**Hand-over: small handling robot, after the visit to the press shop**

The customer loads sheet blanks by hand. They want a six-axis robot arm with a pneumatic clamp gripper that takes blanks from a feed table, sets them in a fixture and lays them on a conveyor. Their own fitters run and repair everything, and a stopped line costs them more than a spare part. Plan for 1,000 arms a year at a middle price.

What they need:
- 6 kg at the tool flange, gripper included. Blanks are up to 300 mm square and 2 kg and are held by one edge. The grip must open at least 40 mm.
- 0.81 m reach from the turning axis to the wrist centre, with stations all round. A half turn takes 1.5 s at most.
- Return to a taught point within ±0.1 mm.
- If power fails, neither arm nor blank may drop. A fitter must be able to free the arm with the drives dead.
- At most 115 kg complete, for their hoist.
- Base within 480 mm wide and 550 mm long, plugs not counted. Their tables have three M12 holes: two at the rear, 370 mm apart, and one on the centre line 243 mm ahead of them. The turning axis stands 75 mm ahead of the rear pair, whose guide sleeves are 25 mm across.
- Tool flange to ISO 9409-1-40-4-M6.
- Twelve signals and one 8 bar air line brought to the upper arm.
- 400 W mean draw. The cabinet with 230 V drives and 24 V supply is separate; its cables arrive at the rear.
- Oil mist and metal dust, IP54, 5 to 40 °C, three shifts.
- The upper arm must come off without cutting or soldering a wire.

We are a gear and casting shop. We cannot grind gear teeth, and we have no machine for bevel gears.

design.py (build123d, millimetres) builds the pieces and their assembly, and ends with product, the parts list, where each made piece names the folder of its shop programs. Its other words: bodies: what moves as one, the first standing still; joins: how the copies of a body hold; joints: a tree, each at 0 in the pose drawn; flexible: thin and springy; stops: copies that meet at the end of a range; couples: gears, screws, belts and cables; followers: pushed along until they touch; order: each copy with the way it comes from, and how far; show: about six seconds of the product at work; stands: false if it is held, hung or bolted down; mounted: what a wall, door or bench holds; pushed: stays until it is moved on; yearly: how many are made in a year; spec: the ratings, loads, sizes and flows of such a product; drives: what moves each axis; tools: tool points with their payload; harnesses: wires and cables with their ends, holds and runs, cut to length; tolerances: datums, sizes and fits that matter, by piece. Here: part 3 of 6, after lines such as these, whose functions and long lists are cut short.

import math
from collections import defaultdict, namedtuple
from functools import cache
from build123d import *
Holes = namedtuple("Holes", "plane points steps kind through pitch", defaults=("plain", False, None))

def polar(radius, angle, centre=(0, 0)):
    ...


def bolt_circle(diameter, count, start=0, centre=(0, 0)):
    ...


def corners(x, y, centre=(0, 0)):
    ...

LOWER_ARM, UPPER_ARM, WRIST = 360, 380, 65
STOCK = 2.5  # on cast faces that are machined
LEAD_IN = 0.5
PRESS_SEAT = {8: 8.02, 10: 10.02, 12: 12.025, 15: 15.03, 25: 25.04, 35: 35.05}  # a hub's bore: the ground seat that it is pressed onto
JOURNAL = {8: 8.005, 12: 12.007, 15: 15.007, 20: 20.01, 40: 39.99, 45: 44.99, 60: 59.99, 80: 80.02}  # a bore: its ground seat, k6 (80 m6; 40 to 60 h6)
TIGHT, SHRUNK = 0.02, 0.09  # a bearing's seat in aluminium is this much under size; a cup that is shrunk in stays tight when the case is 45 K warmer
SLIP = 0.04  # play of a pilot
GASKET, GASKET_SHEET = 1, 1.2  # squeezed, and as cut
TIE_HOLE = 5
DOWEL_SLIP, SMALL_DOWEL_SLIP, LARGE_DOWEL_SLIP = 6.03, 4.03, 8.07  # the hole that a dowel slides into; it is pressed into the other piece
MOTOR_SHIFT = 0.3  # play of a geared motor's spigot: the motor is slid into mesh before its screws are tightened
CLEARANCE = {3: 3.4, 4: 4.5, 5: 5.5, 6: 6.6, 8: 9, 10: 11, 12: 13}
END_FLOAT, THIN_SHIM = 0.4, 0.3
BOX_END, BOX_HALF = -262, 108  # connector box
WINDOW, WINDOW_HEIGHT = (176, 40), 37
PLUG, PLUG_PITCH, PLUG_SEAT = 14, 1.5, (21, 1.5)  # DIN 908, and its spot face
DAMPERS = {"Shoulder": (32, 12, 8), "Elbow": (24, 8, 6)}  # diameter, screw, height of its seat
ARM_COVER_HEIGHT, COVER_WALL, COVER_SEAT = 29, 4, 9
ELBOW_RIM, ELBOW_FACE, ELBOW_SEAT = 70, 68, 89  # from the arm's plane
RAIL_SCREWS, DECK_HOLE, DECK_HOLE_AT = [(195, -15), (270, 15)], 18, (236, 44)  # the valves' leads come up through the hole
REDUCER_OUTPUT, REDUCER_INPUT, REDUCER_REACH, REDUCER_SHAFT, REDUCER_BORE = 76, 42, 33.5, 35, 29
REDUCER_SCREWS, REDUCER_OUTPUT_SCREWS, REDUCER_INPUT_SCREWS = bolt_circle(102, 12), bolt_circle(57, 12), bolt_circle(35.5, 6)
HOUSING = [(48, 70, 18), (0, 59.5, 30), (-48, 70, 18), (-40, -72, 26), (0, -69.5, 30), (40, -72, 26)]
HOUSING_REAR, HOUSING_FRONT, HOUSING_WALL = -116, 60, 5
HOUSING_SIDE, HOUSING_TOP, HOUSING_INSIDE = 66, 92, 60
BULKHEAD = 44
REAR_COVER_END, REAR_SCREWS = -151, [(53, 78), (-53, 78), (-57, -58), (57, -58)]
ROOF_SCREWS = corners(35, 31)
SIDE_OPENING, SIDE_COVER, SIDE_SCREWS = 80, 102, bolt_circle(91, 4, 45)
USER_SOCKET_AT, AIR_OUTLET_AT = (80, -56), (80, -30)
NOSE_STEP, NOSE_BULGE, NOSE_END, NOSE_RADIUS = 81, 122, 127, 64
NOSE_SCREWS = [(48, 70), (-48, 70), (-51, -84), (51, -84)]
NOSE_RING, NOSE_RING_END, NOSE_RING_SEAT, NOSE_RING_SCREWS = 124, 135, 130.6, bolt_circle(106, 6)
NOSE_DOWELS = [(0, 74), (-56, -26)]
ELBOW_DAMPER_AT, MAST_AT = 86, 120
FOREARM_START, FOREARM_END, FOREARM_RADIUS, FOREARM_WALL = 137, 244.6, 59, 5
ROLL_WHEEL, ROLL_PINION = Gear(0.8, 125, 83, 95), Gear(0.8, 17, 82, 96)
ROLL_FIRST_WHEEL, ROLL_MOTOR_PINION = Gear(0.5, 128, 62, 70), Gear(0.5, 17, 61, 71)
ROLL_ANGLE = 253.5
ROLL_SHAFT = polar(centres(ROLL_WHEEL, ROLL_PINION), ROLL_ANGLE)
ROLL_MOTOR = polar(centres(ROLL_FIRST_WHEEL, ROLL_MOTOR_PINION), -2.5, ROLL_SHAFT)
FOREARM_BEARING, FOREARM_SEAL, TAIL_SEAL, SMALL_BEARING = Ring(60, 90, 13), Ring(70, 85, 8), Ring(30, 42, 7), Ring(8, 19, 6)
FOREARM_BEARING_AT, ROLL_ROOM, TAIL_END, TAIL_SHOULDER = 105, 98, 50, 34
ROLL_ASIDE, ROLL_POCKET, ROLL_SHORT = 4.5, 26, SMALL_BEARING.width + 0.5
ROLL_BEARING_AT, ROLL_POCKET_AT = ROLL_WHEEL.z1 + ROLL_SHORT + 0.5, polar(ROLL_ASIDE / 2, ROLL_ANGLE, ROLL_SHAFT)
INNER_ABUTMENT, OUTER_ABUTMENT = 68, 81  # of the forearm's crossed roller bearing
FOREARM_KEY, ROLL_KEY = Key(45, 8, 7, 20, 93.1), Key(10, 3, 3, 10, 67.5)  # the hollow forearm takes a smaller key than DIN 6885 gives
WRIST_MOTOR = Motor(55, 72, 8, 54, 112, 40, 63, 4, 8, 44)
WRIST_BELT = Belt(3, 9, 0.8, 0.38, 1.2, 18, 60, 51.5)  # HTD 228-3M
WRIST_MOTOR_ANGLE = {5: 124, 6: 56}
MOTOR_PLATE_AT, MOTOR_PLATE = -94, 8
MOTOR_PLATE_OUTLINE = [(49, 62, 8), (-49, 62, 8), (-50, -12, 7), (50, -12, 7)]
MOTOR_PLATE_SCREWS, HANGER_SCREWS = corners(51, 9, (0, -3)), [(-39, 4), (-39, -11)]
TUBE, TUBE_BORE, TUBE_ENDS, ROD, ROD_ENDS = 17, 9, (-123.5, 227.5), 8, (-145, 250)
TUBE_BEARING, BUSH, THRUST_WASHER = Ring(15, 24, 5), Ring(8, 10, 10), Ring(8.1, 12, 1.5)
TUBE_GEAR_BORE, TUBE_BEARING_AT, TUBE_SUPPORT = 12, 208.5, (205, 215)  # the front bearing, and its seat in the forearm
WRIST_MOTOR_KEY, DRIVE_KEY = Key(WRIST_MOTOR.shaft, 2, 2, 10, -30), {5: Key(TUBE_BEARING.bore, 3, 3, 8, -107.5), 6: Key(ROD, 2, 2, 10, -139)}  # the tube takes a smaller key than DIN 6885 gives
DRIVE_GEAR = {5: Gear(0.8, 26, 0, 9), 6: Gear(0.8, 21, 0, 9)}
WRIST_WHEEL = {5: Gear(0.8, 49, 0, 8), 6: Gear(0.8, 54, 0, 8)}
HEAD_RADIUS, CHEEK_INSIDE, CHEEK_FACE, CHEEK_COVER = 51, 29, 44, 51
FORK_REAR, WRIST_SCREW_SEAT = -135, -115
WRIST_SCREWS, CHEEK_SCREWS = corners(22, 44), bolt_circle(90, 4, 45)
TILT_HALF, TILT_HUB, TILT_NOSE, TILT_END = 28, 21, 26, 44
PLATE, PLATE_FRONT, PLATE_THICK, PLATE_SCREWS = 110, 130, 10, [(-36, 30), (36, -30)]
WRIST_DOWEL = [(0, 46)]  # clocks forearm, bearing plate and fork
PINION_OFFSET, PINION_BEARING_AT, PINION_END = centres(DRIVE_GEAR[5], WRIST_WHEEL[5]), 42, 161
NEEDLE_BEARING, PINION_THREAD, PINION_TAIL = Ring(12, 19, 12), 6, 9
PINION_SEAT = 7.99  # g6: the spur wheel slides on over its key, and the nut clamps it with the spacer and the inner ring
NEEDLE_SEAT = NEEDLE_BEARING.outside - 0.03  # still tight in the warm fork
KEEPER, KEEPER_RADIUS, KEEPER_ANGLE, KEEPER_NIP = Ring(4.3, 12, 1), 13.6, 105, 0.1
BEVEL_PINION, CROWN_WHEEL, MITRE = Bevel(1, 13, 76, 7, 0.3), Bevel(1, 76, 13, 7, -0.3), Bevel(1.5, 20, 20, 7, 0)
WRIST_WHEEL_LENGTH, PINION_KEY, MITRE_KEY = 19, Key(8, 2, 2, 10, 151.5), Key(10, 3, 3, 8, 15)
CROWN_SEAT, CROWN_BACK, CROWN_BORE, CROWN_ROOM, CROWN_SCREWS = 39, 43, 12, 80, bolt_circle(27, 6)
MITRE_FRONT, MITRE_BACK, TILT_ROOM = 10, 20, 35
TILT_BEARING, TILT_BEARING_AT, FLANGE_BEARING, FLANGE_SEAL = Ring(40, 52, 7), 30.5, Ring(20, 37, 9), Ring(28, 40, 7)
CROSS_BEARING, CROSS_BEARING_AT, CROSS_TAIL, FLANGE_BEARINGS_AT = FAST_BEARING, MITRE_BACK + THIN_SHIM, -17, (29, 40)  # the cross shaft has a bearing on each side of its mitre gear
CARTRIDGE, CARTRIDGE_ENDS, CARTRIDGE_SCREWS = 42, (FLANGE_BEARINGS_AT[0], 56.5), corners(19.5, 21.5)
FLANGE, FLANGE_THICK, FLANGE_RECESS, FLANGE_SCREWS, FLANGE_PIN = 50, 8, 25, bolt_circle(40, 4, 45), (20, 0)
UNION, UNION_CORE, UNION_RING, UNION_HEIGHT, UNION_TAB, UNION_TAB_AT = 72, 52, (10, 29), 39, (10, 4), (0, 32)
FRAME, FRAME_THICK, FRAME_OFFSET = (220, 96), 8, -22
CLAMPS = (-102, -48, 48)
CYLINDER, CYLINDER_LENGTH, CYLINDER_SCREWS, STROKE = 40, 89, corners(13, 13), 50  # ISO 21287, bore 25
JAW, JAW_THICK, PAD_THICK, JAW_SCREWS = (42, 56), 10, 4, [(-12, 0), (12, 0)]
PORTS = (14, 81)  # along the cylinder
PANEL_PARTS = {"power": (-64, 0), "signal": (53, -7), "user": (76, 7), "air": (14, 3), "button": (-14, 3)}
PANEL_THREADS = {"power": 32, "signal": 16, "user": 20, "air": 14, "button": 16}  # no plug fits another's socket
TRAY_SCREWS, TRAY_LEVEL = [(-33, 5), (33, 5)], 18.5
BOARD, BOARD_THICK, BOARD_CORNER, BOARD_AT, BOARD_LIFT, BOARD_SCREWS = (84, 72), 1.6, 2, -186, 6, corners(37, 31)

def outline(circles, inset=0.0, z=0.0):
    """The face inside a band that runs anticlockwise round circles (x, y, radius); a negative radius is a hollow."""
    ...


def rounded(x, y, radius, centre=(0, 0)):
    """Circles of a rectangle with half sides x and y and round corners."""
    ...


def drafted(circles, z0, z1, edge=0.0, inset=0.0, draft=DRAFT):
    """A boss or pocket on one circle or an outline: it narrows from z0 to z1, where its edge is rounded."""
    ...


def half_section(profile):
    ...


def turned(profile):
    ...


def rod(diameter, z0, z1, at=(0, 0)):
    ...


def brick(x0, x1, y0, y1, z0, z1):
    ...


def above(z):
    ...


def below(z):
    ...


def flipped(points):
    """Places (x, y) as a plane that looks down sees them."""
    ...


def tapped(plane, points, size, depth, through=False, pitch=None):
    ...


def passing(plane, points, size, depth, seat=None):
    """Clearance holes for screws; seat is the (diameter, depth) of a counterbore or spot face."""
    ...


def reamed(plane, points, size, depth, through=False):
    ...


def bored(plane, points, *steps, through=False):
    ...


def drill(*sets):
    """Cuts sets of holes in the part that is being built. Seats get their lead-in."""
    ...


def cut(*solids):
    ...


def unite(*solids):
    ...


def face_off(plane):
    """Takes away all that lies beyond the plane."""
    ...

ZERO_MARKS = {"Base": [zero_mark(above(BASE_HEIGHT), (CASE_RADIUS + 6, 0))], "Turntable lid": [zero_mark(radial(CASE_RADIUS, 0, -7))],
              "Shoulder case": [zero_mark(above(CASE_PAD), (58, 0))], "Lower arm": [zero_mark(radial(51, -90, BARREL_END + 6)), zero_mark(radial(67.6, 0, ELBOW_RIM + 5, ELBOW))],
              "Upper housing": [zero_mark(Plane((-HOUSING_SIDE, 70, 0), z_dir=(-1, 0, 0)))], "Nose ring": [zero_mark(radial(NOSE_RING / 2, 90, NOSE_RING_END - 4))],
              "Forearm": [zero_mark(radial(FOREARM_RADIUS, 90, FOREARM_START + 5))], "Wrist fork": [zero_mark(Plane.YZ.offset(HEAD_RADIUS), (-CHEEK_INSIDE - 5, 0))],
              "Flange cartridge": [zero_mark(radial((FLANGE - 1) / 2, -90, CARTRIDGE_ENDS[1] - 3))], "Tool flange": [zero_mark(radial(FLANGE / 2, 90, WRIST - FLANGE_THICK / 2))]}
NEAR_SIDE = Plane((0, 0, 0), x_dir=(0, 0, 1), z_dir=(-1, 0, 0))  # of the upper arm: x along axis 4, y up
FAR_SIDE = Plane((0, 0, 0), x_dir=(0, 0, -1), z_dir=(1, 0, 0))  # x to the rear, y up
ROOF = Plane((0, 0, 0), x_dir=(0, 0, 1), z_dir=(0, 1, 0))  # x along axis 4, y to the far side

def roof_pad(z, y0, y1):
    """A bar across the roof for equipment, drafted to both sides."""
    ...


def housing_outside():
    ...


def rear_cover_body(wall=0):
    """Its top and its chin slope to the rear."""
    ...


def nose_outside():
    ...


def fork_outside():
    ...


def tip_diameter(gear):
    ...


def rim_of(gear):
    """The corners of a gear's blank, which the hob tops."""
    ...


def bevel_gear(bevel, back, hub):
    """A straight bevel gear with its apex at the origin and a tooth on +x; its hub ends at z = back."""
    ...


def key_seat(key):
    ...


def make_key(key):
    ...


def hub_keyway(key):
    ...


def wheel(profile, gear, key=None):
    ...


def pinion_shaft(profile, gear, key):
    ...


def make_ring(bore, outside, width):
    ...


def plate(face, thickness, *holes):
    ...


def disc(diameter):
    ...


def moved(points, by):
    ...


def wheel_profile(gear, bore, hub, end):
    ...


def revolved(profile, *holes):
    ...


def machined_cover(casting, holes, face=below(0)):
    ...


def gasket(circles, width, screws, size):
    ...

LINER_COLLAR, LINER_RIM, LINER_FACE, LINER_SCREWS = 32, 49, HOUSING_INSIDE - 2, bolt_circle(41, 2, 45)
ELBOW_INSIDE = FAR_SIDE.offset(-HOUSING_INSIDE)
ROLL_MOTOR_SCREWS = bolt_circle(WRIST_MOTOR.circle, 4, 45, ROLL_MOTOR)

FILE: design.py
HOUSING_HOLES = [bored(NEAR_SIDE.offset(ELBOW_FACE + 2), [(0, 0)], (REDUCER_OUTPUT, 2)),
                 Holes(NEAR_SIDE.offset(ELBOW_FACE), [(0, 0)], [(LINER_COLLAR, 11)], through=True),
                 tapped(NEAR_SIDE.offset(ELBOW_FACE), LINER_SCREWS, 4, 11, True),
                 passing(NEAR_SIDE.offset(ELBOW_FACE), REDUCER_OUTPUT_SCREWS, 4, 11),
                 bored(FAR_SIDE.offset(ELBOW_FACE), [(0, 0)], (SIDE_OPENING, 11), through=True),
                 Holes(ELBOW_INSIDE.offset(STOCK), [(0, 0)], [(68, STOCK)]),
                 tapped(FAR_SIDE.offset(ELBOW_FACE), SIDE_SCREWS, 4, 9, True),
                 tapped(FAR_SIDE.offset(ELBOW_FACE), [USER_SOCKET_AT], PANEL_THREADS["user"], 7, True, 1.5),
                 tapped(FAR_SIDE.offset(ELBOW_FACE), [AIR_OUTLET_AT], PANEL_THREADS["air"], 7, True, 1.5),
                 tapped(ROOF.offset(HOUSING_TOP), ROOF_SCREWS, 5, 9),
                 bored(above(HOUSING_FRONT), [(0, 0)], (TAIL_SEAL.outside, TAIL_SEAL.width + 1), (TAIL_SHOULDER, 19), through=True),
                 bored(above(HOUSING_FRONT), [ROLL_SHAFT], (SMALL_BEARING.outside, SMALL_BEARING.width), (15, SMALL_BEARING.width + 1)),
                 bored(above(HOUSING_FRONT), [ROLL_MOTOR], (WRIST_MOTOR.spigot + MOTOR_SHIFT, 19), through=True),
                 tapped(above(HOUSING_FRONT), ROLL_MOTOR_SCREWS, WRIST_MOTOR.screw, 19, True),
                 tapped(above(HOUSING_FRONT), NOSE_SCREWS, 6, 10.5),
                 reamed(above(HOUSING_FRONT), NOSE_DOWELS, 6, 9),
                 tapped(below(HOUSING_REAR), flipped(REAR_SCREWS), 5, 12),
                 tapped(below(MOTOR_PLATE_AT), flipped(MOTOR_PLATE_SCREWS), 5, 10),
                 Holes(below(BULKHEAD - STOCK), flipped(corners(12.5, 12.5, ROLL_MOTOR)), [(38, STOCK)])]
LEDGE_CUT = rounded(59, 32, 11)


def side_boss(side, y, z0, z1, reach, half):
    """A boss that stands in from a side wall of the upper housing."""
    plane, x = (FAR_SIDE, -1) if side > 0 else (NEAR_SIDE, 1)
    return plane * drafted(rounded((z1 - z0) / 2, half, 4, (x * (z0 + z1) / 2, y)), HOUSING_SIDE, reach)


@cache
def housing_room():
    with BuildPart() as room:
        add(drafted(HOUSING, HOUSING_REAR - STOCK, BULKHEAD + 1, inset=HOUSING_WALL, draft=0))
        cut(NEAR_SIDE * drafted([(0, 0, 42), (BULKHEAD, 0, 42)], HOUSING_SIDE, HOUSING_INSIDE - STOCK))  # the reducer's pad runs on to the bulkhead, which feeds it
        cut(FAR_SIDE * drafted([(0, 0, 51)], HOUSING_SIDE, HOUSING_INSIDE - 1))
        cut(drafted(rounded(26, 26, 5, ROLL_MOTOR), BULKHEAD + 2, BULKHEAD - STOCK))
        cut(*[roof_pad(z, HOUSING_TOP - 14, HOUSING_TOP + STOCK) for z, _ in ROOF_SCREWS[:2]])
        cut(*[side_boss(x, y, HOUSING_REAR - 8, HOUSING_REAR + 18, abs(x) - 5.5, 6) for x, y in REAR_SCREWS])
        cut(*[side_boss(x, y, MOTOR_PLATE_AT - STOCK, MOTOR_PLATE_AT + 15, abs(x) - 5.5, 5.5) for x, y in MOTOR_PLATE_SCREWS])
        add(FAR_SIDE * rod(SIDE_OPENING - 2 * STOCK, 0, ELBOW_FACE + STOCK))
        add(NEAR_SIDE * rod(LINER_COLLAR - 2 * STOCK, 0, ELBOW_FACE + 2 + STOCK))
        add(rod(TAIL_SHOULDER - 2 * STOCK, 0, HOUSING_FRONT + STOCK))
    return room.part


@cache
def housing_casting():
    with BuildPart() as part:
        add(housing_outside())
        cut(housing_room())
    return part.part


def make_upper_housing():
    with BuildPart() as part:
        add(housing_casting())
        for plane in (above(HOUSING_FRONT), below(HOUSING_REAR), NEAR_SIDE.offset(ELBOW_FACE + 2), FAR_SIDE.offset(ELBOW_FACE), ROOF.offset(HOUSING_TOP)):
            face_off(plane)
        cut(drafted(LEDGE_CUT, MOTOR_PLATE_AT - 4, MOTOR_PLATE_AT, draft=0))
        drill(*HOUSING_HOLES, *ZERO_MARKS["Upper housing"])
    return part.part


SIDE_COVER_THICK = 6
SIDE_COVER_PROFILE = [(0, -3), (SIDE_OPENING - 0.2, -3, LEAD_IN), (SIDE_OPENING - 0.2, 0), (SIDE_COVER, 0), (SIDE_COVER, SIDE_COVER_THICK, 1.5), (0, SIDE_COVER_THICK)]
SIDE_COVER_HOLES = [passing(above(SIDE_COVER_THICK), SIDE_SCREWS, 4, SIDE_COVER_THICK), tapped(above(SIDE_COVER_THICK), [(0, 0)], 8, SIDE_COVER_THICK + 3, True)]


def make_side_cover():
    return revolved(SIDE_COVER_PROFILE, *SIDE_COVER_HOLES)


REAR_SEAT = HOUSING_REAR - GASKET - COVER_SEAT
REAR_POCKETS = {16: REAR_SCREWS[:2], 20: REAR_SCREWS[2:]}
REAR_COVER_HOLES = [passing(below(REAR_COVER_END), flipped(screws), 5, HOUSING_REAR - GASKET - REAR_COVER_END, (pocket, REAR_SEAT - REAR_COVER_END)) for pocket, screws in REAR_POCKETS.items()]


@cache
def rear_cover_casting():
    start = HOUSING_REAR - GASKET + STOCK
    with BuildPart() as part:
        add(rear_cover_body())
        unite(*[drafted([(*p, 7.5)], start, REAR_SEAT - 1.5, 1) for p in REAR_SCREWS])
        with BuildPart(mode=Mode.SUBTRACT):
            add(rear_cover_body(COVER_WALL))
            cut(*[drafted([(*p, pocket / 2 + 3)], REAR_COVER_END, start + 1) for pocket, screws in REAR_POCKETS.items() for p in screws])
    return part.part


def make_rear_cover():
    return machined_cover(rear_cover_casting(), REAR_COVER_HOLES, above(HOUSING_REAR - GASKET))


NOSE_SEAT, MAST_SCREWS = HOUSING_FRONT + 11, [(-MAST_AT, -11), (-MAST_AT, 11)]
NOSE_HOLES = [bored(above(NOSE_END), [(0, 0)], (FOREARM_BEARING.outside, NOSE_END - FOREARM_BEARING_AT), (OUTER_ABUTMENT, NOSE_END - ROLL_ROOM), through=True),
              Holes(below(ROLL_ROOM), flipped([ROLL_POCKET_AT]), [(ROLL_POCKET, ROLL_BEARING_AT - ROLL_ROOM)]),
              bored(below(ROLL_BEARING_AT), flipped([ROLL_SHAFT]), (SMALL_BEARING.outside, SMALL_BEARING.width + END_FLOAT), (15, SMALL_BEARING.width + 1.5)),
              reamed(below(HOUSING_FRONT), flipped(NOSE_DOWELS), DOWEL_SLIP, 9),
              tapped(above(NOSE_END), NOSE_RING_SCREWS, 4, 10),
              passing(above(NOSE_STEP + 20), NOSE_SCREWS, 6, NOSE_STEP + 20 - HOUSING_FRONT, (11, NOSE_STEP + 20 - NOSE_SEAT)),
              tapped(NEAR_SIDE.offset(HOUSING_SIDE + 1), [(ELBOW_DAMPER_AT, 0)], DAMPERS["Elbow"][1], 14, True),
              tapped(FAR_SIDE.offset(HOUSING_SIDE + 1), MAST_SCREWS, 5, 10),
              tapped(FAR_SIDE.offset(HOUSING_SIDE + 1), [(-ELBOW_DAMPER_AT, 0)], PLUG, 15, True, PLUG_PITCH)]


@cache
def nose_room():
    start = HOUSING_FRONT - STOCK
    with BuildPart() as room:
        unite(drafted([(0, 0, 54.5), (*ROLL_POCKET_AT, ROLL_POCKET / 2 + STOCK)], start, ROLL_ROOM), drafted([(*ROLL_SHAFT, 35.5), (*ROLL_MOTOR, 10)], start, 75, 2))
        add(drafted([(*polar(ROLL_ASIDE, ROLL_ANGLE, ROLL_SHAFT), tip_diameter(ROLL_FIRST_WHEEL) / 2 + 1.5)], start, ROLL_FIRST_WHEEL.z1 - ROLL_SHORT + 3, 2))  # the first wheel's way in
        add(drafted([(0, 0, OUTER_ABUTMENT / 2 - 1)], start, FOREARM_BEARING_AT + STOCK))
        add(drafted([(0, 0, FOREARM_BEARING.outside / 2 - 2)], NOSE_END + STOCK, FOREARM_BEARING_AT + STOCK))
    return room.part


@cache
def nose_casting():
    with BuildPart() as part:
        add(nose_outside())
        cut(nose_room())
    return part.part


def make_nose():
    with BuildPart() as part:
        add(nose_casting())
        for plane in (below(HOUSING_FRONT), above(NOSE_END), NEAR_SIDE.offset(HOUSING_SIDE + 1), FAR_SIDE.offset(HOUSING_SIDE + 1)):
            face_off(plane)
        drill(*NOSE_HOLES)
    return part.part


FOREARM_BORE, FOREARM_THREAD, FOREARM_THREAD_ENDS = 24.5, 40, (71, 80.5)
FOREARM_SHOULDER, PLATE_SEAT = FOREARM_BEARING_AT + FOREARM_BEARING.width, UPPER_ARM - PLATE_FRONT - PLATE_THICK
# The ring's spigot clamps the bearing's outer ring, and its flange stands 0.2 off the nose.
NOSE_RING_PROFILE = [(OUTER_ABUTMENT, FOREARM_SHOULDER), (FOREARM_BEARING.outside - SLIP, FOREARM_SHOULDER, LEAD_IN), (FOREARM_BEARING.outside - SLIP, NOSE_END + 0.2), (NOSE_RING, NOSE_END + 0.2, LEAD_IN),
                     (NOSE_RING, NOSE_RING_END, 2), (FOREARM_SEAL.outside, NOSE_RING_END, LEAD_IN), (FOREARM_SEAL.outside, NOSE_RING_END - FOREARM_SEAL.width), (OUTER_ABUTMENT, NOSE_RING_END - FOREARM_SEAL.width)]
NOSE_RING_GROOVE, NOSE_O_RING = (87.6, 121, 123), (87, 1.5)  # groove: diameter, from, to
NOSE_RING_HOLES = [passing(above(NOSE_RING_END), NOSE_RING_SCREWS, 4, NOSE_RING_END - NOSE_END, (8, NOSE_RING_END - NOSE_RING_SEAT))]


def make_nose_ring():
    with BuildPart() as part:
        revolve(half_section(NOSE_RING_PROFILE))
        cut(Pos(0, 0, NOSE_RING_GROOVE[1]) * make_ring(NOSE_RING_GROOVE[0], NOSE_RING, NOSE_RING_GROOVE[2] - NOSE_RING_GROOVE[1]))
        drill(*NOSE_RING_HOLES, *ZERO_MARKS["Nose ring"])
    return part.part


FOREARM_JOURNAL, ROLL_WHEEL_SEAT = JOURNAL[FOREARM_BEARING.bore], JOURNAL[FOREARM_KEY.shaft]

SPINDLE_PROFILE = [(FOREARM_BORE, TAIL_END), (TAIL_SEAL.bore, TAIL_END, 1.5), (TAIL_SEAL.bore, HOUSING_FRONT + 2), (33.5, HOUSING_FRONT + 2),
                   (33.5, FOREARM_THREAD_ENDS[0]), (FOREARM_THREAD, FOREARM_THREAD_ENDS[0], 1), (FOREARM_THREAD, ROLL_WHEEL.z0 + 0.5), (ROLL_WHEEL_SEAT, ROLL_WHEEL.z0 + 0.5, LEAD_IN),
                   (ROLL_WHEEL_SEAT, FOREARM_BEARING_AT + 0.5), (FOREARM_JOURNAL, FOREARM_BEARING_AT + 0.5, LEAD_IN), (FOREARM_JOURNAL, FOREARM_SHOULDER), (INNER_ABUTMENT, FOREARM_SHOULDER),
                   (INNER_ABUTMENT, FOREARM_SHOULDER + 1), (FOREARM_SEAL.bore, FOREARM_SHOULDER + 3), (FOREARM_SEAL.bore, FOREARM_START), (2 * FOREARM_RADIUS, FOREARM_START, 1.5)]
FOREARM_PROFILE = SPINDLE_PROFILE + [(2 * FOREARM_RADIUS, FOREARM_END, LEAD_IN), (PLATE, FOREARM_END, LEAD_IN), (PLATE, PLATE_SEAT),
                                     (TUBE_BEARING.outside, PLATE_SEAT), (TUBE_BEARING.outside, TUBE_SUPPORT[0]), (FOREARM_BORE, TUBE_SUPPORT[0] - 0.15)]
FOREARM_RELIEF = (37.7, FOREARM_THREAD_ENDS[1], ROLL_WHEEL.z0 + 0.5)  # diameter, from, to
FOREARM_KEYWAY = FOREARM_KEY._replace(length=FOREARM_KEY.length + 20, middle=FOREARM_KEY.middle - 10)  # open to the rear
FOREARM_HOLES = [tapped(above(PLATE_SEAT), WRIST_SCREWS, 5, 12), reamed(above(PLATE_SEAT), WRIST_DOWEL, SMALL_DOWEL_SLIP, 6)]


@cache
def forearm_room():
    with BuildPart() as room:
        add(drafted([(0, 0, FOREARM_RADIUS - FOREARM_WALL)], FOREARM_END + STOCK, FOREARM_START + 8, 10, draft=0))
        cut(*[Rot(0, 0, a) * brick(-60, 60, 38, 60, PLATE_SEAT - 17, FOREARM_END + 5) for a in (0, 180)])  # lands for the wrist's screws
        cut(drafted([(0, 0, 19)], FOREARM_START, TUBE_SUPPORT[1], 2))  # carries the drive tube's front bearing
    return room.part


def make_forearm():
    with BuildPart() as part:
        revolve(half_section(FOREARM_PROFILE))
        cut(forearm_room(), key_seat(FOREARM_KEYWAY) * make_key(FOREARM_KEYWAY))
        cut(Pos(0, 0, FOREARM_RELIEF[1]) * make_ring(FOREARM_RELIEF[0], FOREARM_THREAD + 2, FOREARM_RELIEF[2] - FOREARM_RELIEF[1]))
        drill(*FOREARM_HOLES, *ZERO_MARKS["Forearm"])
    return part.part


ROLL_WHEEL_PROFILE = wheel_profile(ROLL_WHEEL, FOREARM_KEY.shaft, INNER_ABUTMENT, FOREARM_BEARING_AT)
ROLL_FIRST_WHEEL_PROFILE = wheel_profile(ROLL_FIRST_WHEEL, ROLL_KEY.shaft, 19, 74)
ROLL_JOURNAL, ROLL_SEAT = JOURNAL[SMALL_BEARING.bore], PRESS_SEAT[ROLL_KEY.shaft]
ROLL_SHAFT_PROFILE = [(0, HOUSING_FRONT - SMALL_BEARING.width), (ROLL_JOURNAL, HOUSING_FRONT - SMALL_BEARING.width, LEAD_IN), (ROLL_JOURNAL, HOUSING_FRONT), (ROLL_SEAT, HOUSING_FRONT, 0.3),
                      (ROLL_SEAT, 74), (11.4, 74), (11.4, ROLL_PINION.z0), *rim_of(ROLL_PINION), (11, ROLL_PINION.z1), (11, ROLL_BEARING_AT), (ROLL_JOURNAL, ROLL_BEARING_AT),
                      (ROLL_JOURNAL, ROLL_BEARING_AT + SMALL_BEARING.width, LEAD_IN), (0, ROLL_BEARING_AT + SMALL_BEARING.width)]


def make_roll_wheel():
    return wheel(ROLL_WHEEL_PROFILE, ROLL_WHEEL, FOREARM_KEY)


def make_roll_first_wheel():
    return wheel(ROLL_FIRST_WHEEL_PROFILE, ROLL_FIRST_WHEEL, ROLL_KEY)


def make_roll_shaft():
    return pinion_shaft(ROLL_SHAFT_PROFILE, ROLL_PINION, ROLL_KEY)


WRIST_MOTORS = {axis: polar(WRIST_BELT.centres, angle) for axis, angle in WRIST_MOTOR_ANGLE.items()}
TENSION = 2  # travel of a wrist motor in its slots
MOTOR_PLATE_HOLES = [bored(above(0), [(0, 0)], (TUBE_BEARING.outside, TUBE_BEARING.width), (21, MOTOR_PLATE), through=True),
                     Holes(above(0), list(WRIST_MOTORS.values()), [(WRIST_MOTOR.spigot + TENSION, MOTOR_PLATE)], through=True),
                     passing(above(0), MOTOR_PLATE_SCREWS, 5, MOTOR_PLATE), tapped(above(0), HANGER_SCREWS, 4, MOTOR_PLATE, True)]
# Three screws hold each motor; its fourth corner lies behind the large pulleys.
WRIST_MOTOR_SCREWS = {axis: sorted(bolt_circle(WRIST_MOTOR.circle, 4, 45, centre), key=lambda p: math.hypot(*p))[1:] for axis, centre in WRIST_MOTORS.items()}
MOTOR_SLOTS = WRIST_MOTOR_SCREWS[5] + WRIST_MOTOR_SCREWS[6]


def make_wrist_motor_plate():
    with BuildPart() as part:
        with BuildSketch():
            add(outline(MOTOR_PLATE_OUTLINE))
            with Locations(*MOTOR_SLOTS):
                SlotCenterToCenter(TENSION, CLEARANCE[4], rotation=90, mode=Mode.SUBTRACT)
        extrude(amount=-MOTOR_PLATE)
        drill(*MOTOR_PLATE_HOLES)
    return part.part


DRIVE_GEAR_AT = {5: TUBE_ENDS[1] - DRIVE_GEAR[5].z1, 6: TUBE_ENDS[1] + 2}
TUBE_JOURNAL, TUBE_SEAT, TIGHT_BORE = JOURNAL[TUBE_BEARING.bore], PRESS_SEAT[TUBE_GEAR_BORE], 2 * ROD - PRESS_SEAT[ROD]  # the rod is ground to size, so its gear is bored under
TUBE_PROFILE = [(BUSH.outside, TUBE_ENDS[0]), (TUBE_JOURNAL, TUBE_ENDS[0], LEAD_IN), (TUBE_JOURNAL, MOTOR_PLATE_AT), (TUBE, MOTOR_PLATE_AT), (TUBE, TUBE_BEARING_AT), (TUBE_JOURNAL, TUBE_BEARING_AT),
                (TUBE_JOURNAL, DRIVE_GEAR_AT[5], 0.3), (TUBE_SEAT, DRIVE_GEAR_AT[5]),
                (TUBE_SEAT, TUBE_ENDS[1], 0.3), (BUSH.outside, TUBE_ENDS[1]), (BUSH.outside, TUBE_ENDS[1] - BUSH.width - 1), (TUBE_BORE, TUBE_ENDS[1] - BUSH.width - 1),
                (TUBE_BORE, TUBE_ENDS[0] + BUSH.width + 1), (BUSH.outside, TUBE_ENDS[0] + BUSH.width + 1)]
ROD_PROFILE = [(0, ROD_ENDS[0]), (ROD, ROD_ENDS[0], LEAD_IN), (ROD, ROD_ENDS[1], LEAD_IN), (0, ROD_ENDS[1])]


def keyed_shaft(profile, key, holes=()):
    with BuildPart() as part:
        revolve(half_section(profile))
        cut(key_seat(key) * make_key(key))
        drill(*holes)
    return part.part


def make_drive_tube():
    return keyed_shaft(TUBE_PROFILE, DRIVE_KEY[5])


def make_drive_rod():
    return keyed_shaft(ROD_PROFILE, DRIVE_KEY[6])


DRIVE_GEAR_PROFILE = {axis: [(bore, DRIVE_GEAR[axis].z0, 0.3), *rim_of(DRIVE_GEAR[axis]), (bore, DRIVE_GEAR[axis].z1, 0.3)] for axis, bore in ((5, TUBE_GEAR_BORE), (6, TIGHT_BORE))}
WRIST_WHEEL_PROFILE = {axis: wheel_profile(gear, PINION_KEY.shaft, 16, WRIST_WHEEL_LENGTH) for axis, gear in WRIST_WHEEL.items()}


def make_tube_gear():
    return wheel(DRIVE_GEAR_PROFILE[5], DRIVE_GEAR[5])


def make_rod_gear():
    return wheel(DRIVE_GEAR_PROFILE[6], DRIVE_GEAR[6])


def make_tilt_wheel():
    return wheel(WRIST_WHEEL_PROFILE[5], WRIST_WHEEL[5], PINION_KEY)


def make_turn_wheel():
    return wheel(WRIST_WHEEL_PROFILE[6], WRIST_WHEEL[6], PINION_KEY)


# ================================================================ wrist
BACKWARD = Plane((0, 0, 0), x_dir=(0, -1, 0), z_dir=(-1, 0, 0))
CHEEK = {5: Plane((0, 0, 0), x_dir=(1, 0, 0), z_dir=(0, -1, 0)), 6: Plane((0, 0, 0), x_dir=(1, 0, 0), z_dir=(0, 1, 0))}
PINIONS = {5: (PINION_OFFSET, 0), 6: (-PINION_OFFSET, 0)}
FORK_POCKET = [(PINION_OFFSET, 0, 18), (0, 20, 18), (-PINION_OFFSET, 0, 18), (0, -20, 18)]
FORK_POCKET_FLOOR, TILT_SHOULDER = 60, TILT_BEARING_AT + TILT_BEARING.width
TEETH_ROOM = (57, 34)  # groove for a crown wheel's teeth: inside diameter, floor
CROWN_RECESS = [(0, TILT_SHOULDER), (TEETH_ROOM[0], TILT_SHOULDER), TEETH_ROOM, (CROWN_ROOM, TEETH_ROOM[1]), (CROWN_ROOM, CHEEK_COVER), (0, CHEEK_COVER)]
FORK_GAP = [(70, 70), (-63, 70), (-36, 13), (-28.3, 8), (-26, 3)]  # half the room in which the tilt housing swings
PINION_ROOM = [(17, 28), (14.5, 30)]  # diameter and depth: it steps down with the pinion's cone, and leaves 1.6 of wall to the gap
FORK_HOLES = [bored(BACKWARD.offset(-FORK_REAR), [(0, 0)], (PLATE, -FORK_REAR - PLATE_FRONT)),
              bored(BACKWARD.offset(FORK_POCKET_FLOOR), list(PINIONS.values()), (NEEDLE_SEAT, FORK_POCKET_FLOOR - PINION_BEARING_AT), *PINION_ROOM),
              tapped(BACKWARD.offset(PLATE_FRONT), PLATE_SCREWS, 4, 8), reamed(BACKWARD.offset(PLATE_FRONT), WRIST_DOWEL, SMALL_DOWEL_SLIP, 6),
              passing(BACKWARD.offset(PLATE_FRONT), WRIST_SCREWS, 5, PLATE_FRONT + WRIST_SCREW_SEAT)]
for cheek in CHEEK.values():
    FORK_HOLES += [Holes(cheek.offset(CHEEK_COVER), [(0, 0)], [(2 * HEAD_RADIUS + 1, CHEEK_COVER - CHEEK_FACE)]),
                   bored(cheek.offset(TILT_SHOULDER), [(0, 0)], (TILT_BEARING.outside, TILT_BEARING.width), (48, TILT_SHOULDER - CHEEK_INSIDE + 0.5), through=True),
                   tapped(cheek.offset(CHEEK_FACE), CHEEK_SCREWS, 3, 7)]


def fork_gap():
    """The room between the cheeks, and the flutes to the four screws."""
    with BuildPart() as gap:
        with BuildSketch(Plane.XZ):
            Polygon(*FORK_GAP, *flipped(FORK_GAP)[::-1], align=None)
        extrude(amount=CHEEK_INSIDE, both=True)
        unite(*[Plane.YZ * drafted([(y, z, 5.5), (y, 1.5 * z, 6.5)], WRIST_SCREW_SEAT, 0, draft=0) for y, z in WRIST_SCREWS])
    return gap.part


def fork_pocket():
    return BACKWARD * drafted(FORK_POCKET, 2 - FORK_REAR, FORK_POCKET_FLOOR, draft=0.09)


@cache
def fork_casting():
    with BuildPart() as part:
        add(fork_outside())
        cut(fork_gap(), fork_pocket())
        cut(*[cheek * drafted([(0, 0, CROWN_ROOM / 2 - 1.5)], CHEEK_COVER, TILT_SHOULDER + 1) for cheek in CHEEK.values()])
    return part.part


def make_wrist_fork():
    with BuildPart() as part:
        add(fork_casting())
        face_off(BACKWARD.offset(-FORK_REAR))
        cut(*[cheek * turned(CROWN_RECESS) for cheek in CHEEK.values()])
        drill(*FORK_HOLES, *ZERO_MARKS["Wrist fork"])
    return part.part


PLATE_PROFILE = [(0, 0), (PLATE - 2 * SLIP, 0, LEAD_IN), (PLATE - 2 * SLIP, PLATE_THICK, LEAD_IN), (0, PLATE_THICK)]
KEEPER_SCREWS = [polar(math.copysign(KEEPER_RADIUS, centre[0]), side * KEEPER_ANGLE, centre) for centre in PINIONS.values() for side in (-1, 1)]
PLATE_HOLES = [bored(below(0), list(PINIONS.values()), (SMALL_BEARING.outside, SMALL_BEARING.width - KEEPER_NIP), (15, PLATE_THICK), through=True),
               tapped(below(0), KEEPER_SCREWS, 4, PLATE_THICK, True),
               bored(above(PLATE_THICK), [(0, 0)], (SMALL_BEARING.outside, SMALL_BEARING.width), (15, PLATE_THICK), through=True),
               passing(below(0), WRIST_SCREWS, 5, PLATE_THICK), passing(below(0), flipped(PLATE_SCREWS), 4, PLATE_THICK), reamed(below(0), flipped(WRIST_DOWEL), 4, PLATE_THICK, True)]


def make_bearing_plate():  # also the pilot between forearm and wrist
    return revolved(PLATE_PROFILE, *PLATE_HOLES)


REAR_BEARING_AT = PLATE_FRONT - KEEPER_NIP
SPACER_ENDS = (REAR_BEARING_AT + SMALL_BEARING.width, PINION_END - WRIST_WHEEL_LENGTH)
SPACER_PROFILE = [(8.1, SPACER_ENDS[0]), (11, SPACER_ENDS[0]), (11, SPACER_ENDS[1]), (8.1, SPACER_ENDS[1])]


def make_pinion_spacer():
    return revolved(SPACER_PROFILE)


CHEEK_COVER_PROFILE = [(0, CHEEK_COVER - 3), (CROWN_ROOM - 8, CHEEK_COVER - 3), (CROWN_ROOM, CHEEK_FACE), (2 * HEAD_RADIUS, CHEEK_FACE), (2 * HEAD_RADIUS - 0.6, CHEEK_FACE + 3.5),
                       (2 * HEAD_RADIUS - 2, CHEEK_FACE + 5.8), (2 * HEAD_RADIUS - 4.6, CHEEK_COVER), (0, CHEEK_COVER)]
CHEEK_COVER_HOLES = [Holes(above(CHEEK_COVER), CHEEK_SCREWS, [(CLEARANCE[3], CHEEK_COVER - CHEEK_FACE)], "sunk", True)]


def make_cheek_cover():
    return revolved(CHEEK_COVER_PROFILE, *CHEEK_COVER_HOLES)


TILT_OUTLINE = [(0, 0, TILT_HUB), (20, -TILT_HUB - 9, -9), (37, 5 - TILT_NOSE, 5), (TILT_END, 1 - TILT_NOSE, 1), (TILT_END, TILT_NOSE - 1, 1), (37, TILT_NOSE - 5, 5), (20, TILT_HUB + 9, -9)]
TRUNNION_PILOT, TRUNNION_PILOT_END = SMALL_BEARING.outside, SMALL_BEARING.width + END_FLOAT - CROSS_TAIL  # its bore also takes the cross shaft's tail bearing
TILT_HOLES = [bored(CHEEK[6].offset(TILT_HALF), [(0, 0)], (TILT_ROOM, TILT_HALF + 2)),
              reamed(CHEEK[6].offset(-2), [(0, 0)], TRUNNION_PILOT, TILT_HALF - 2, True),
              tapped(CHEEK[5].offset(TILT_HALF), CROWN_SCREWS, 4, 11.5),
              bored(Plane.YZ.offset(TILT_END), [(0, 0)], (CARTRIDGE, TILT_END - CARTRIDGE_ENDS[0] + 0.5), (TILT_ROOM - 1, TILT_END - 7)),
              tapped(Plane.YZ.offset(TILT_END), [p[::-1] for p in CARTRIDGE_SCREWS], 3, 7)]


def make_tilt_housing():
    with BuildPart() as part:
        extrude(Plane.XZ * outline(TILT_OUTLINE), amount=TILT_HALF, both=True)
        face_off(Plane.YZ.offset(TILT_END))
        drill(*TILT_HOLES)
    return part.part


TILT_JOURNAL, TRUNNION_LIP = JOURNAL[TILT_BEARING.bore], 43.5
TRUNNION_NECK = [(TILT_JOURNAL, TILT_HALF, LEAD_IN), (TILT_JOURNAL, TILT_SHOULDER + THIN_SHIM), (TRUNNION_LIP, TILT_SHOULDER + THIN_SHIM)]
TRUNNION_PROFILE = [(0, TRUNNION_PILOT_END), (TRUNNION_PILOT - SLIP, TRUNNION_PILOT_END, LEAD_IN), (TRUNNION_PILOT - SLIP, TILT_HALF), *TRUNNION_NECK,
                    (TRUNNION_LIP, CROWN_SEAT), (CROWN_BORE - SLIP, CROWN_SEAT), (CROWN_BORE - SLIP, CROWN_BACK, LEAD_IN), (0, CROWN_BACK)]
TRUNNION_HOLES = [passing(above(CROWN_SEAT), CROWN_SCREWS, 4, CROWN_SEAT - TILT_HALF)]


def make_tilt_trunnion():
    return revolved(TRUNNION_PROFILE, *TRUNNION_HOLES)


CROSS_SHOULDER, CROSS_SEAT, CROSS_RECESS = CROSS_BEARING_AT + CROSS_BEARING.width, CROSS_BEARING.outside + TIGHT, 33  # the seat closes to size as the trunnion is pressed in
HOLLOW_TRUNNION_PROFILE = [(CROSS_SEAT, MITRE_BACK, 0.3), (PRESS_SEAT[TILT_ROOM], MITRE_BACK, LEAD_IN), (PRESS_SEAT[TILT_ROOM], TILT_HALF), *TRUNNION_NECK,
                           (TRUNNION_LIP, CROWN_SEAT - 0.4), (TILT_ROOM, CROWN_SEAT - 0.4), (TILT_ROOM, CROSS_RECESS), (24, CROSS_RECESS), (24, CROSS_SHOULDER), (CROSS_SEAT, CROSS_SHOULDER)]


def make_hollow_trunnion():
    return revolved(HOLLOW_TRUNNION_PROFILE)


MITRE_FIT, CROSS_JOURNAL, FLANGE_JOURNAL = PRESS_SEAT[MITRE_KEY.shaft], JOURNAL[CROSS_BEARING.bore], JOURNAL[FLANGE_BEARING.bore]
CROSS_END, CROSS_FLANGE_AT = CROSS_TAIL - SMALL_BEARING.width, CROSS_RECESS + 0.8
CROSS_SHAFT_PROFILE = [(0, CROSS_END), (SMALL_BEARING.bore, CROSS_END, LEAD_IN), (SMALL_BEARING.bore, CROSS_TAIL), (9.8, CROSS_TAIL), (9.8, MITRE_FRONT - 1), (MITRE_FIT, MITRE_FRONT - 0.6), (MITRE_FIT, CROSS_BEARING_AT + 0.5),
                       (CROSS_JOURNAL, CROSS_BEARING_AT + 0.5, 0.3), (CROSS_JOURNAL, CROSS_SHOULDER + THIN_SHIM), (16, CROSS_SHOULDER + THIN_SHIM), (16, CROSS_FLANGE_AT), (34, CROSS_FLANGE_AT), (34, CROWN_SEAT),
                       (CROWN_BORE - SLIP, CROWN_SEAT), (CROWN_BORE - SLIP, CROWN_BACK, LEAD_IN), (0, CROWN_BACK)]
CROSS_SHAFT_HOLES = [tapped(above(CROWN_SEAT), CROWN_SCREWS, 4, CROWN_SEAT - CROSS_FLANGE_AT, True)]


def make_cross_shaft():
    return keyed_shaft(CROSS_SHAFT_PROFILE, MITRE_KEY, CROSS_SHAFT_HOLES)


FLANGE_THREAD, FLANGE_THREAD_ENDS, FLANGE_SHOULDER = 20, (21, 27.5), FLANGE_BEARINGS_AT[1] + FLANGE_BEARING.width
FLANGE_RELIEF = (18.4, FLANGE_THREAD_ENDS[1], FLANGE_BEARINGS_AT[0] + 0.5)
FLANGE_PROFILE = [(0, MITRE_FRONT), (MITRE_FIT, MITRE_FRONT, LEAD_IN), (MITRE_FIT, MITRE_BACK + THIN_SHIM), (16, MITRE_BACK + THIN_SHIM), (16, FLANGE_THREAD_ENDS[0]),
                  (FLANGE_THREAD, FLANGE_THREAD_ENDS[0], 0.7), (FLANGE_THREAD, FLANGE_RELIEF[1]), (FLANGE_JOURNAL, FLANGE_RELIEF[2]),
                  (FLANGE_JOURNAL, FLANGE_SHOULDER), (FLANGE_SEAL.bore, FLANGE_SHOULDER, LEAD_IN), (FLANGE_SEAL.bore, WRIST - FLANGE_THICK), (FLANGE, WRIST - FLANGE_THICK, LEAD_IN),
                  (FLANGE, WRIST, LEAD_IN), (FLANGE_RECESS, WRIST, LEAD_IN), (FLANGE_RECESS, WRIST - 4), (0, WRIST - 4)]
FLANGE_HOLES = [tapped(above(WRIST), FLANGE_SCREWS, 6, FLANGE_THICK, True), reamed(above(WRIST), [FLANGE_PIN], 6, FLANGE_THICK, True)]


def make_tool_flange():
    with BuildPart() as part:
        add(keyed_shaft(FLANGE_PROFILE, MITRE_KEY, FLANGE_HOLES + ZERO_MARKS["Tool flange"]))
        cut(Pos(0, 0, FLANGE_RELIEF[1]) * make_ring(FLANGE_RELIEF[0], FLANGE_THREAD + 2, FLANGE_RELIEF[2] - FLANGE_RELIEF[1]))
    return part.part


CARTRIDGE_SEAT, CARTRIDGE_OUTLINE = 50, rounded(TILT_NOSE, TILT_HALF, 9)
CARTRIDGE_PROFILE = [(FLANGE_BEARING.outside, CARTRIDGE_ENDS[0], 0.3), (CARTRIDGE - SLIP, CARTRIDGE_ENDS[0], LEAD_IN), (CARTRIDGE - SLIP, TILT_END), (72, TILT_END), (72, CARTRIDGE_SEAT), (FLANGE - 1, CARTRIDGE_SEAT),
                     (FLANGE - 1, CARTRIDGE_ENDS[1], LEAD_IN), (FLANGE_SEAL.outside, CARTRIDGE_ENDS[1], LEAD_IN), (FLANGE_SEAL.outside, CARTRIDGE_ENDS[1] - FLANGE_SEAL.width),
                     (FLANGE_BEARING.outside, CARTRIDGE_ENDS[1] - FLANGE_SEAL.width), (FLANGE_BEARING.outside, FLANGE_BEARINGS_AT[1]), (33.5, FLANGE_BEARINGS_AT[1]),
                     (33.5, FLANGE_BEARINGS_AT[0] + FLANGE_BEARING.width), (FLANGE_BEARING.outside, FLANGE_BEARINGS_AT[0] + FLANGE_BEARING.width)]
CARTRIDGE_HOLES = [passing(above(CARTRIDGE_SEAT), CARTRIDGE_SCREWS, 3, CARTRIDGE_SEAT - TILT_END)]


def make_flange_cartridge():
    with BuildPart() as part:
        revolve(half_section(CARTRIDGE_PROFILE))
        extrude(outline(CARTRIDGE_OUTLINE), amount=WRIST, mode=Mode.INTERSECT)
        drill(*CARTRIDGE_HOLES, *ZERO_MARKS["Flange cartridge"])
    return part.part


PINION_THREAD_ENDS = (PINION_END + PINION_TAIL, PINION_END - 1)


# The bevel sets come hardened and lapped in pairs from a gear maker, as the shop has no bevel generator
def make_bevel_pinion():
    neck, shoulder = PINION_BEARING_AT - 1.5, REAR_BEARING_AT - THIN_SHIM
    with BuildPart() as part:
        add(bevel_gear(BEVEL_PINION, neck + 1, 10))
        revolve(half_section([(0, neck), (NEEDLE_BEARING.bore, neck, 0.3), (NEEDLE_BEARING.bore, shoulder, 0.3), (SMALL_BEARING.bore, shoulder), (SMALL_BEARING.bore, SPACER_ENDS[0]),
                              (PINION_SEAT, SPACER_ENDS[0] + 1), (PINION_SEAT, PINION_THREAD_ENDS[1], 0.3), (PINION_THREAD, PINION_THREAD_ENDS[1]), (PINION_THREAD, PINION_THREAD_ENDS[0], LEAD_IN), (0, PINION_THREAD_ENDS[0])]))
        cut(key_seat(PINION_KEY) * make_key(PINION_KEY._replace(width=PINION_KEY.width - 0.02)))  # P9
    return part.part


def make_crown_wheel():
    with BuildPart() as part:
        add(bevel_gear(CROWN_WHEEL, CROWN_BACK - PINION_OFFSET, 70))
        cut(rod(58, 0, CROWN_SEAT - PINION_OFFSET))
        drill(passing(above(CROWN_BACK - PINION_OFFSET), CROWN_SCREWS, 4, 5), bored(below(CROWN_SEAT - PINION_OFFSET), [(0, 0)], (CROWN_BORE, 5)))
    return part.part


def make_mitre_gear():
    with BuildPart() as part:
        add(bevel_gear(MITRE, MITRE_BACK, 14.5))
        drill(bored(above(MITRE_BACK), [(0, 0)], (MITRE_KEY.shaft, MITRE_BACK)))
        cut(hub_keyway(MITRE_KEY))
    return part.part


# ================================================================ bent strips
# path: corners (x, z) of the face that lies on the laser's table; holes: (leg, distance from the leg's first corner, y, diameter)
Strip = namedtuple("Strip", "thick width path holes")
STRIP_CORNER = 3
TRAY_BACK, TRAY_TOP, TRAY_TIE, BATTERY_STUD, EARTH_STUD = BOX_END - GASKET, 55, -98, (-122, -30), (-241, 31)
TRAY = Strip(1.5, 80, [(TRAY_BACK, TRAY_TOP), (TRAY_BACK, TRAY_LEVEL), (TRAY_TIE + 10, TRAY_LEVEL)],
             [(0, TRAY_TOP - WINDOW_HEIGHT - z, y, CLEARANCE[4]) for y, z in TRAY_SCREWS] + [(0, TRAY_TOP - WINDOW_HEIGHT - PANEL_PARTS[n][1], PANEL_PARTS[n][0], 19) for n in ("air", "button")]
             + [(1, BOARD_AT + x - TRAY_BACK, y, 4.2) for x, y in BOARD_SCREWS] + [(1, x - TRAY_BACK, y, 4) for x, y in (BATTERY_STUD, EARTH_STUD)] + [(1, TRAY_TIE - TRAY_BACK, y, TIE_HOLE) for y in (-12, 12, 28)])
RAIL_START, RAIL_TIES = 42, (52, 125, 300)
RAIL = Strip(2, 44, [(RAIL_START, 0), (RAIL_TIES[-1] + 10, 0)], [(0, x - RAIL_START, y, CLEARANCE[5]) for x, y in RAIL_SCREWS] + [(0, x - RAIL_START, y, TIE_HOLE) for x in RAIL_TIES for y in (-11, 11)])
HANGER_BACK, HANGER_TOP, HANGER_FLOOR, HANGER_SIDE, HANGER_TIE = MOTOR_PLATE_AT - MOTOR_PLATE - 2, 11, -84, -33, -42
HANGER = Strip(2, 26, [(HANGER_BACK, HANGER_TOP), (HANGER_BACK, HANGER_FLOOR), (HANGER_TIE + 8, HANGER_FLOOR)],
               [(0, HANGER_TOP - z, y - HANGER_SIDE, CLEARANCE[4]) for y, z in HANGER_SCREWS] + [(1, HANGER_TIE - HANGER_BACK, y, TIE_HOLE) for y in (-7, 7)])
VALVE_EDGE, VALVE_WALL, VALVE_LEVEL, VALVE_SCREWS, BOX_SCREWS = -39, 48, 88, (-30, 30), (-47, 47)
VALVE_BRACKET = Strip(3, 108, [(VALVE_EDGE, 0), (VALVE_WALL, 0), (VALVE_WALL, VALVE_LEVEL + 14)],
                      [(0, x - VALVE_EDGE, y, CLEARANCE[5]) for y, x in ROOF_SCREWS] + [(0, -VALVE_EDGE, y, 3) for y in BOX_SCREWS] + [(1, VALVE_LEVEL, y, CLEARANCE[4]) for y in VALVE_SCREWS])


def legs(strip):
    """For each leg: its first corner, its direction and the side on which the metal lies."""
    points = [Vector(x, 0, z) for x, z in strip.path]
    ways = [(b - a).normalized() for a, b in zip(points, points[1:])]
    return [(start, way, Vector(-way.Z, 0, way.X)) for start, way in zip(points, ways)]


def bent_strip(strip):
    """Square bends, with an inside radius of one thickness."""
    t, sides = strip.thick, [side for *_, side in legs(strip)]
    under = [Vector(x, 0, z) for x, z in strip.path]
    over = [p + (a + b) * t for p, a, b in zip(under, [Vector(), *sides], [*sides, Vector()])]
    with BuildPart() as part:
        extrude(Face(Wire.make_polygon(under + over[::-1])), amount=strip.width / 2, both=True)
        for points, radius in ((under[1:-1], 2 * t), (over[1:-1], t)):
            if points:
                fillet([e for e in part.edges() if any((e.center() - p).length < 1e-3 for p in points)], radius)
        tips = [(under[k] + over[k]) / 2 + Vector(0, y * strip.width / 2, 0) for k in (0, -1) for y in (-1, 1)]
        fillet([e for e in part.edges() if any((e.center() - p).length < 1e-3 for p in tips)], STRIP_CORNER)
        for leg, along, y, diameter in strip.holes:
            start, way, side = legs(strip)[leg]
            cut(Plane(start + way * along + Vector(0, y, 0), z_dir=side) * rod(diameter, 0, t))
    return part.part


def make_board_tray():
    return bent_strip(TRAY)


def make_cable_rail():
    return bent_strip(RAIL)


def make_cable_hanger():
    return bent_strip(HANGER)


def make_valve_bracket():
    return bent_strip(VALVE_BRACKET)


def make_rear_gasket():
    return gasket(HOUSING, HOUSING_WALL, REAR_SCREWS, 5)


# ================================================================ gripper
FRAME_OUTLINE, FRAME_CLIP = rounded(FRAME[0] / 2, FRAME[1] / 2, 8, (FRAME_OFFSET, 0)), (79, 40)
FRAME_HOLES = [passing(above(FRAME_THICK), FLANGE_SCREWS, 6, FRAME_THICK), Holes(above(FRAME_THICK), [p for x in CLAMPS for p in moved(CYLINDER_SCREWS, (x, 0))], [(5.8, FRAME_THICK)], "sunk", True),
               tapped(above(FRAME_THICK), flipped([FRAME_CLIP]), 5, FRAME_THICK, True)]
JAW_OUTLINE = rounded(JAW[0] / 2, JAW[1] / 2, 5)
JAW_HOLES = [passing(above(JAW_THICK), JAW_SCREWS, 5, JAW_THICK, (10, 6))]
FINGER_TOP, FINGER_THICK, YOKE = UNION_HEIGHT + FRAME_THICK, 10, 8
CYLINDER_TOP = FINGER_TOP + FINGER_THICK
JAW_HOME = CYLINDER_TOP + CYLINDER_LENGTH + 2 + YOKE
ANVIL = JAW_HOME + JAW_THICK + PAD_THICK + STROKE
FINGER_HEEL, FINGER_TIP, FINGER_THROAT, FINGER_BACK = -21, -30, 31, 46  # across the cylinder's axis
FINGER_FLUTE = (7, 15)  # width and depth of the pocket in each side of its back
FINGER_HOLES = [passing(below(FINGER_TOP), CYLINDER_SCREWS, 5, FINGER_THICK)]


def finger_casting():
    end = ANVIL + FINGER_THICK
    with BuildPart() as part:
        with BuildSketch(Plane.XZ) as profile:
            Polygon((FINGER_HEEL, FINGER_TOP), (FINGER_BACK, FINGER_TOP), (FINGER_BACK, end), (FINGER_TIP, end - 4), (FINGER_TIP, ANVIL), (FINGER_THROAT, ANVIL),
                    (FINGER_THROAT, CYLINDER_TOP), (FINGER_HEEL, CYLINDER_TOP), align=None)
            fillet(profile.vertices().filter_by_position(Axis.X, FINGER_TIP, FINGER_THROAT), 2.5)
            fillet(profile.vertices().group_by(Axis.X)[-1], 10)
        extrude(amount=JAW[0] / 2, both=True)
        with BuildSketch(*[Plane.XZ.offset(side * JAW[0] / 2) for side in (-1, 1)]):
            with Locations(((FINGER_THROAT + FINGER_BACK) / 2, (CYLINDER_TOP + ANVIL) / 2)):
                SlotOverall(ANVIL - CYLINDER_TOP, FINGER_FLUTE[0], rotation=90)
        extrude(amount=FINGER_FLUTE[1], both=True, mode=Mode.SUBTRACT)
        fillet([edge for side in part.edges(Select.LAST).filter_by(Plane.XZ).group_by(Axis.Y)[1:-1] for edge in side], 1.5)
    return part.part


def make_fixed_finger():
    with BuildPart() as part:
        add(finger_casting())
        drill(*FINGER_HOLES)
    return part.part


UNION_INLETS = [(x, UNION / 2 + 16, sum(UNION_RING) / 2) for x in (-6, 6)]
UNION_OUTLETS = [Rot(0, 0, angle) * Pos(UNION / 2 + 8, 0, UNION_HEIGHT - 4.7) for angle in (30, 14, -2, -18, -34, -50)]
TORQUE_ARM_LIFT, TORQUE_ARM_THICK, TORQUE_ARM_SCREWS = 3, 5, CARTRIDGE_SCREWS[:2]
TORQUE_ARM_HOLES = [passing(above(TORQUE_ARM_THICK), TORQUE_ARM_SCREWS, 3, TORQUE_ARM_THICK)]
TORQUE_ARM_SLOT = Pos(*UNION_TAB_AT) * SlotOverall(UNION_TAB[0] + 0.1, UNION_TAB[1] + 0.2).face()


def make_union_rotor():
    """Each of its two passages has three outlets."""
    start, end = UNION_RING[0] - 0.05, UNION_RING[1] + 0.05
    with BuildPart() as part:
        revolve(half_section([(0, -3), (FLANGE_RECESS - SLIP, -3, LEAD_IN), (FLANGE_RECESS - SLIP, 0), (UNION_CORE, 0, 1), (UNION_CORE, start - 2), (UNION_CORE + 6, start - 2), (UNION_CORE + 6, start),
                              (UNION_CORE, start), (UNION_CORE, end), (UNION, end, LEAD_IN), (UNION, UNION_HEIGHT, LEAD_IN), (0, UNION_HEIGHT)]))
        unite(*[place * (Plane.YZ * rod(8, -10, 0)) for place in UNION_OUTLETS])
        drill(passing(below(0), FLANGE_SCREWS, 6, UNION_HEIGHT), reamed(below(0), [FLANGE_PIN], 6, 10))
    return part.part


def make_union_stator():
    with BuildPart() as part:
        revolve(half_section([(UNION_CORE + 0.1, UNION_RING[0]), (UNION, UNION_RING[0], 1.5), (UNION, UNION_RING[1], LEAD_IN), (UNION_CORE + 0.1, UNION_RING[1])]))
        unite(*[Plane.XZ * rod(11, -y, 4 - UNION / 2, (x, z)) for x, y, z in UNION_INLETS])
        with BuildSketch(above(UNION_RING[0] + 2)):
            with Locations(UNION_TAB_AT):
                SlotOverall(*UNION_TAB)
        extrude(amount=CARTRIDGE_SEAT + TORQUE_ARM_LIFT - WRIST - UNION_RING[0] - 2)
    return part.part

def torque_arm_face():
    right, left = [(*p, 5) for p in TORQUE_ARM_SCREWS]
    return (outline([right, (15.5, 34, -6.5), *rounded(8, 6, 3, UNION_TAB_AT)[:2], (-15.5, 34, -6.5), left]) - disc(FLANGE + 1.2)).face()


def make_torque_arm():  # keeps the union's ring from turning
    return plate(torque_arm_face() - TORQUE_ARM_SLOT, TORQUE_ARM_THICK, *TORQUE_ARM_HOLES)


def make_gripper_frame():
    return plate(outline(FRAME_OUTLINE), FRAME_THICK, *FRAME_HOLES)


MAST_FOOT, MAST_CLIP, MAST_WIDTH, MAST_THICK = -21, 168, 20, 12
MAST_OUTLINE = rounded((MAST_CLIP + 9 - MAST_FOOT) / 2, MAST_WIDTH / 2, 3, ((MAST_CLIP + 9 + MAST_FOOT) / 2, 0))
MAST_HOLES = [passing(above(MAST_THICK), [(y, 0) for _, y in MAST_SCREWS], 5, MAST_THICK), tapped(above(MAST_THICK), [(MAST_CLIP, 0)], 5, MAST_THICK, True)]


def make_hose_mast():
    return plate(outline(MAST_OUTLINE), MAST_THICK, *MAST_HOLES)


def make_jaw():
    return plate(outline(JAW_OUTLINE), JAW_THICK, *JAW_HOLES)


def make_jaw_pad():
    return plate(outline(JAW_OUTLINE), PAD_THICK, Holes(above(PAD_THICK), JAW_SCREWS, [(10, PAD_THICK)]))


CYLINDER_BORE, PISTON_ROD, PISTON, CYLINDER_CAP = 25, 10, 12, 14
CYLINDER_HOLES = [tapped(below(0), CYLINDER_SCREWS, 5, 15), tapped(Plane.XZ.offset(CYLINDER / 2), [(0, z) for z in PORTS], 5, 5, True)]
YOKE_HOLES = tapped(above(0), JAW_SCREWS, 5, YOKE, True)
GUIDE_RODS = [(-16, 0), (16, 0)]
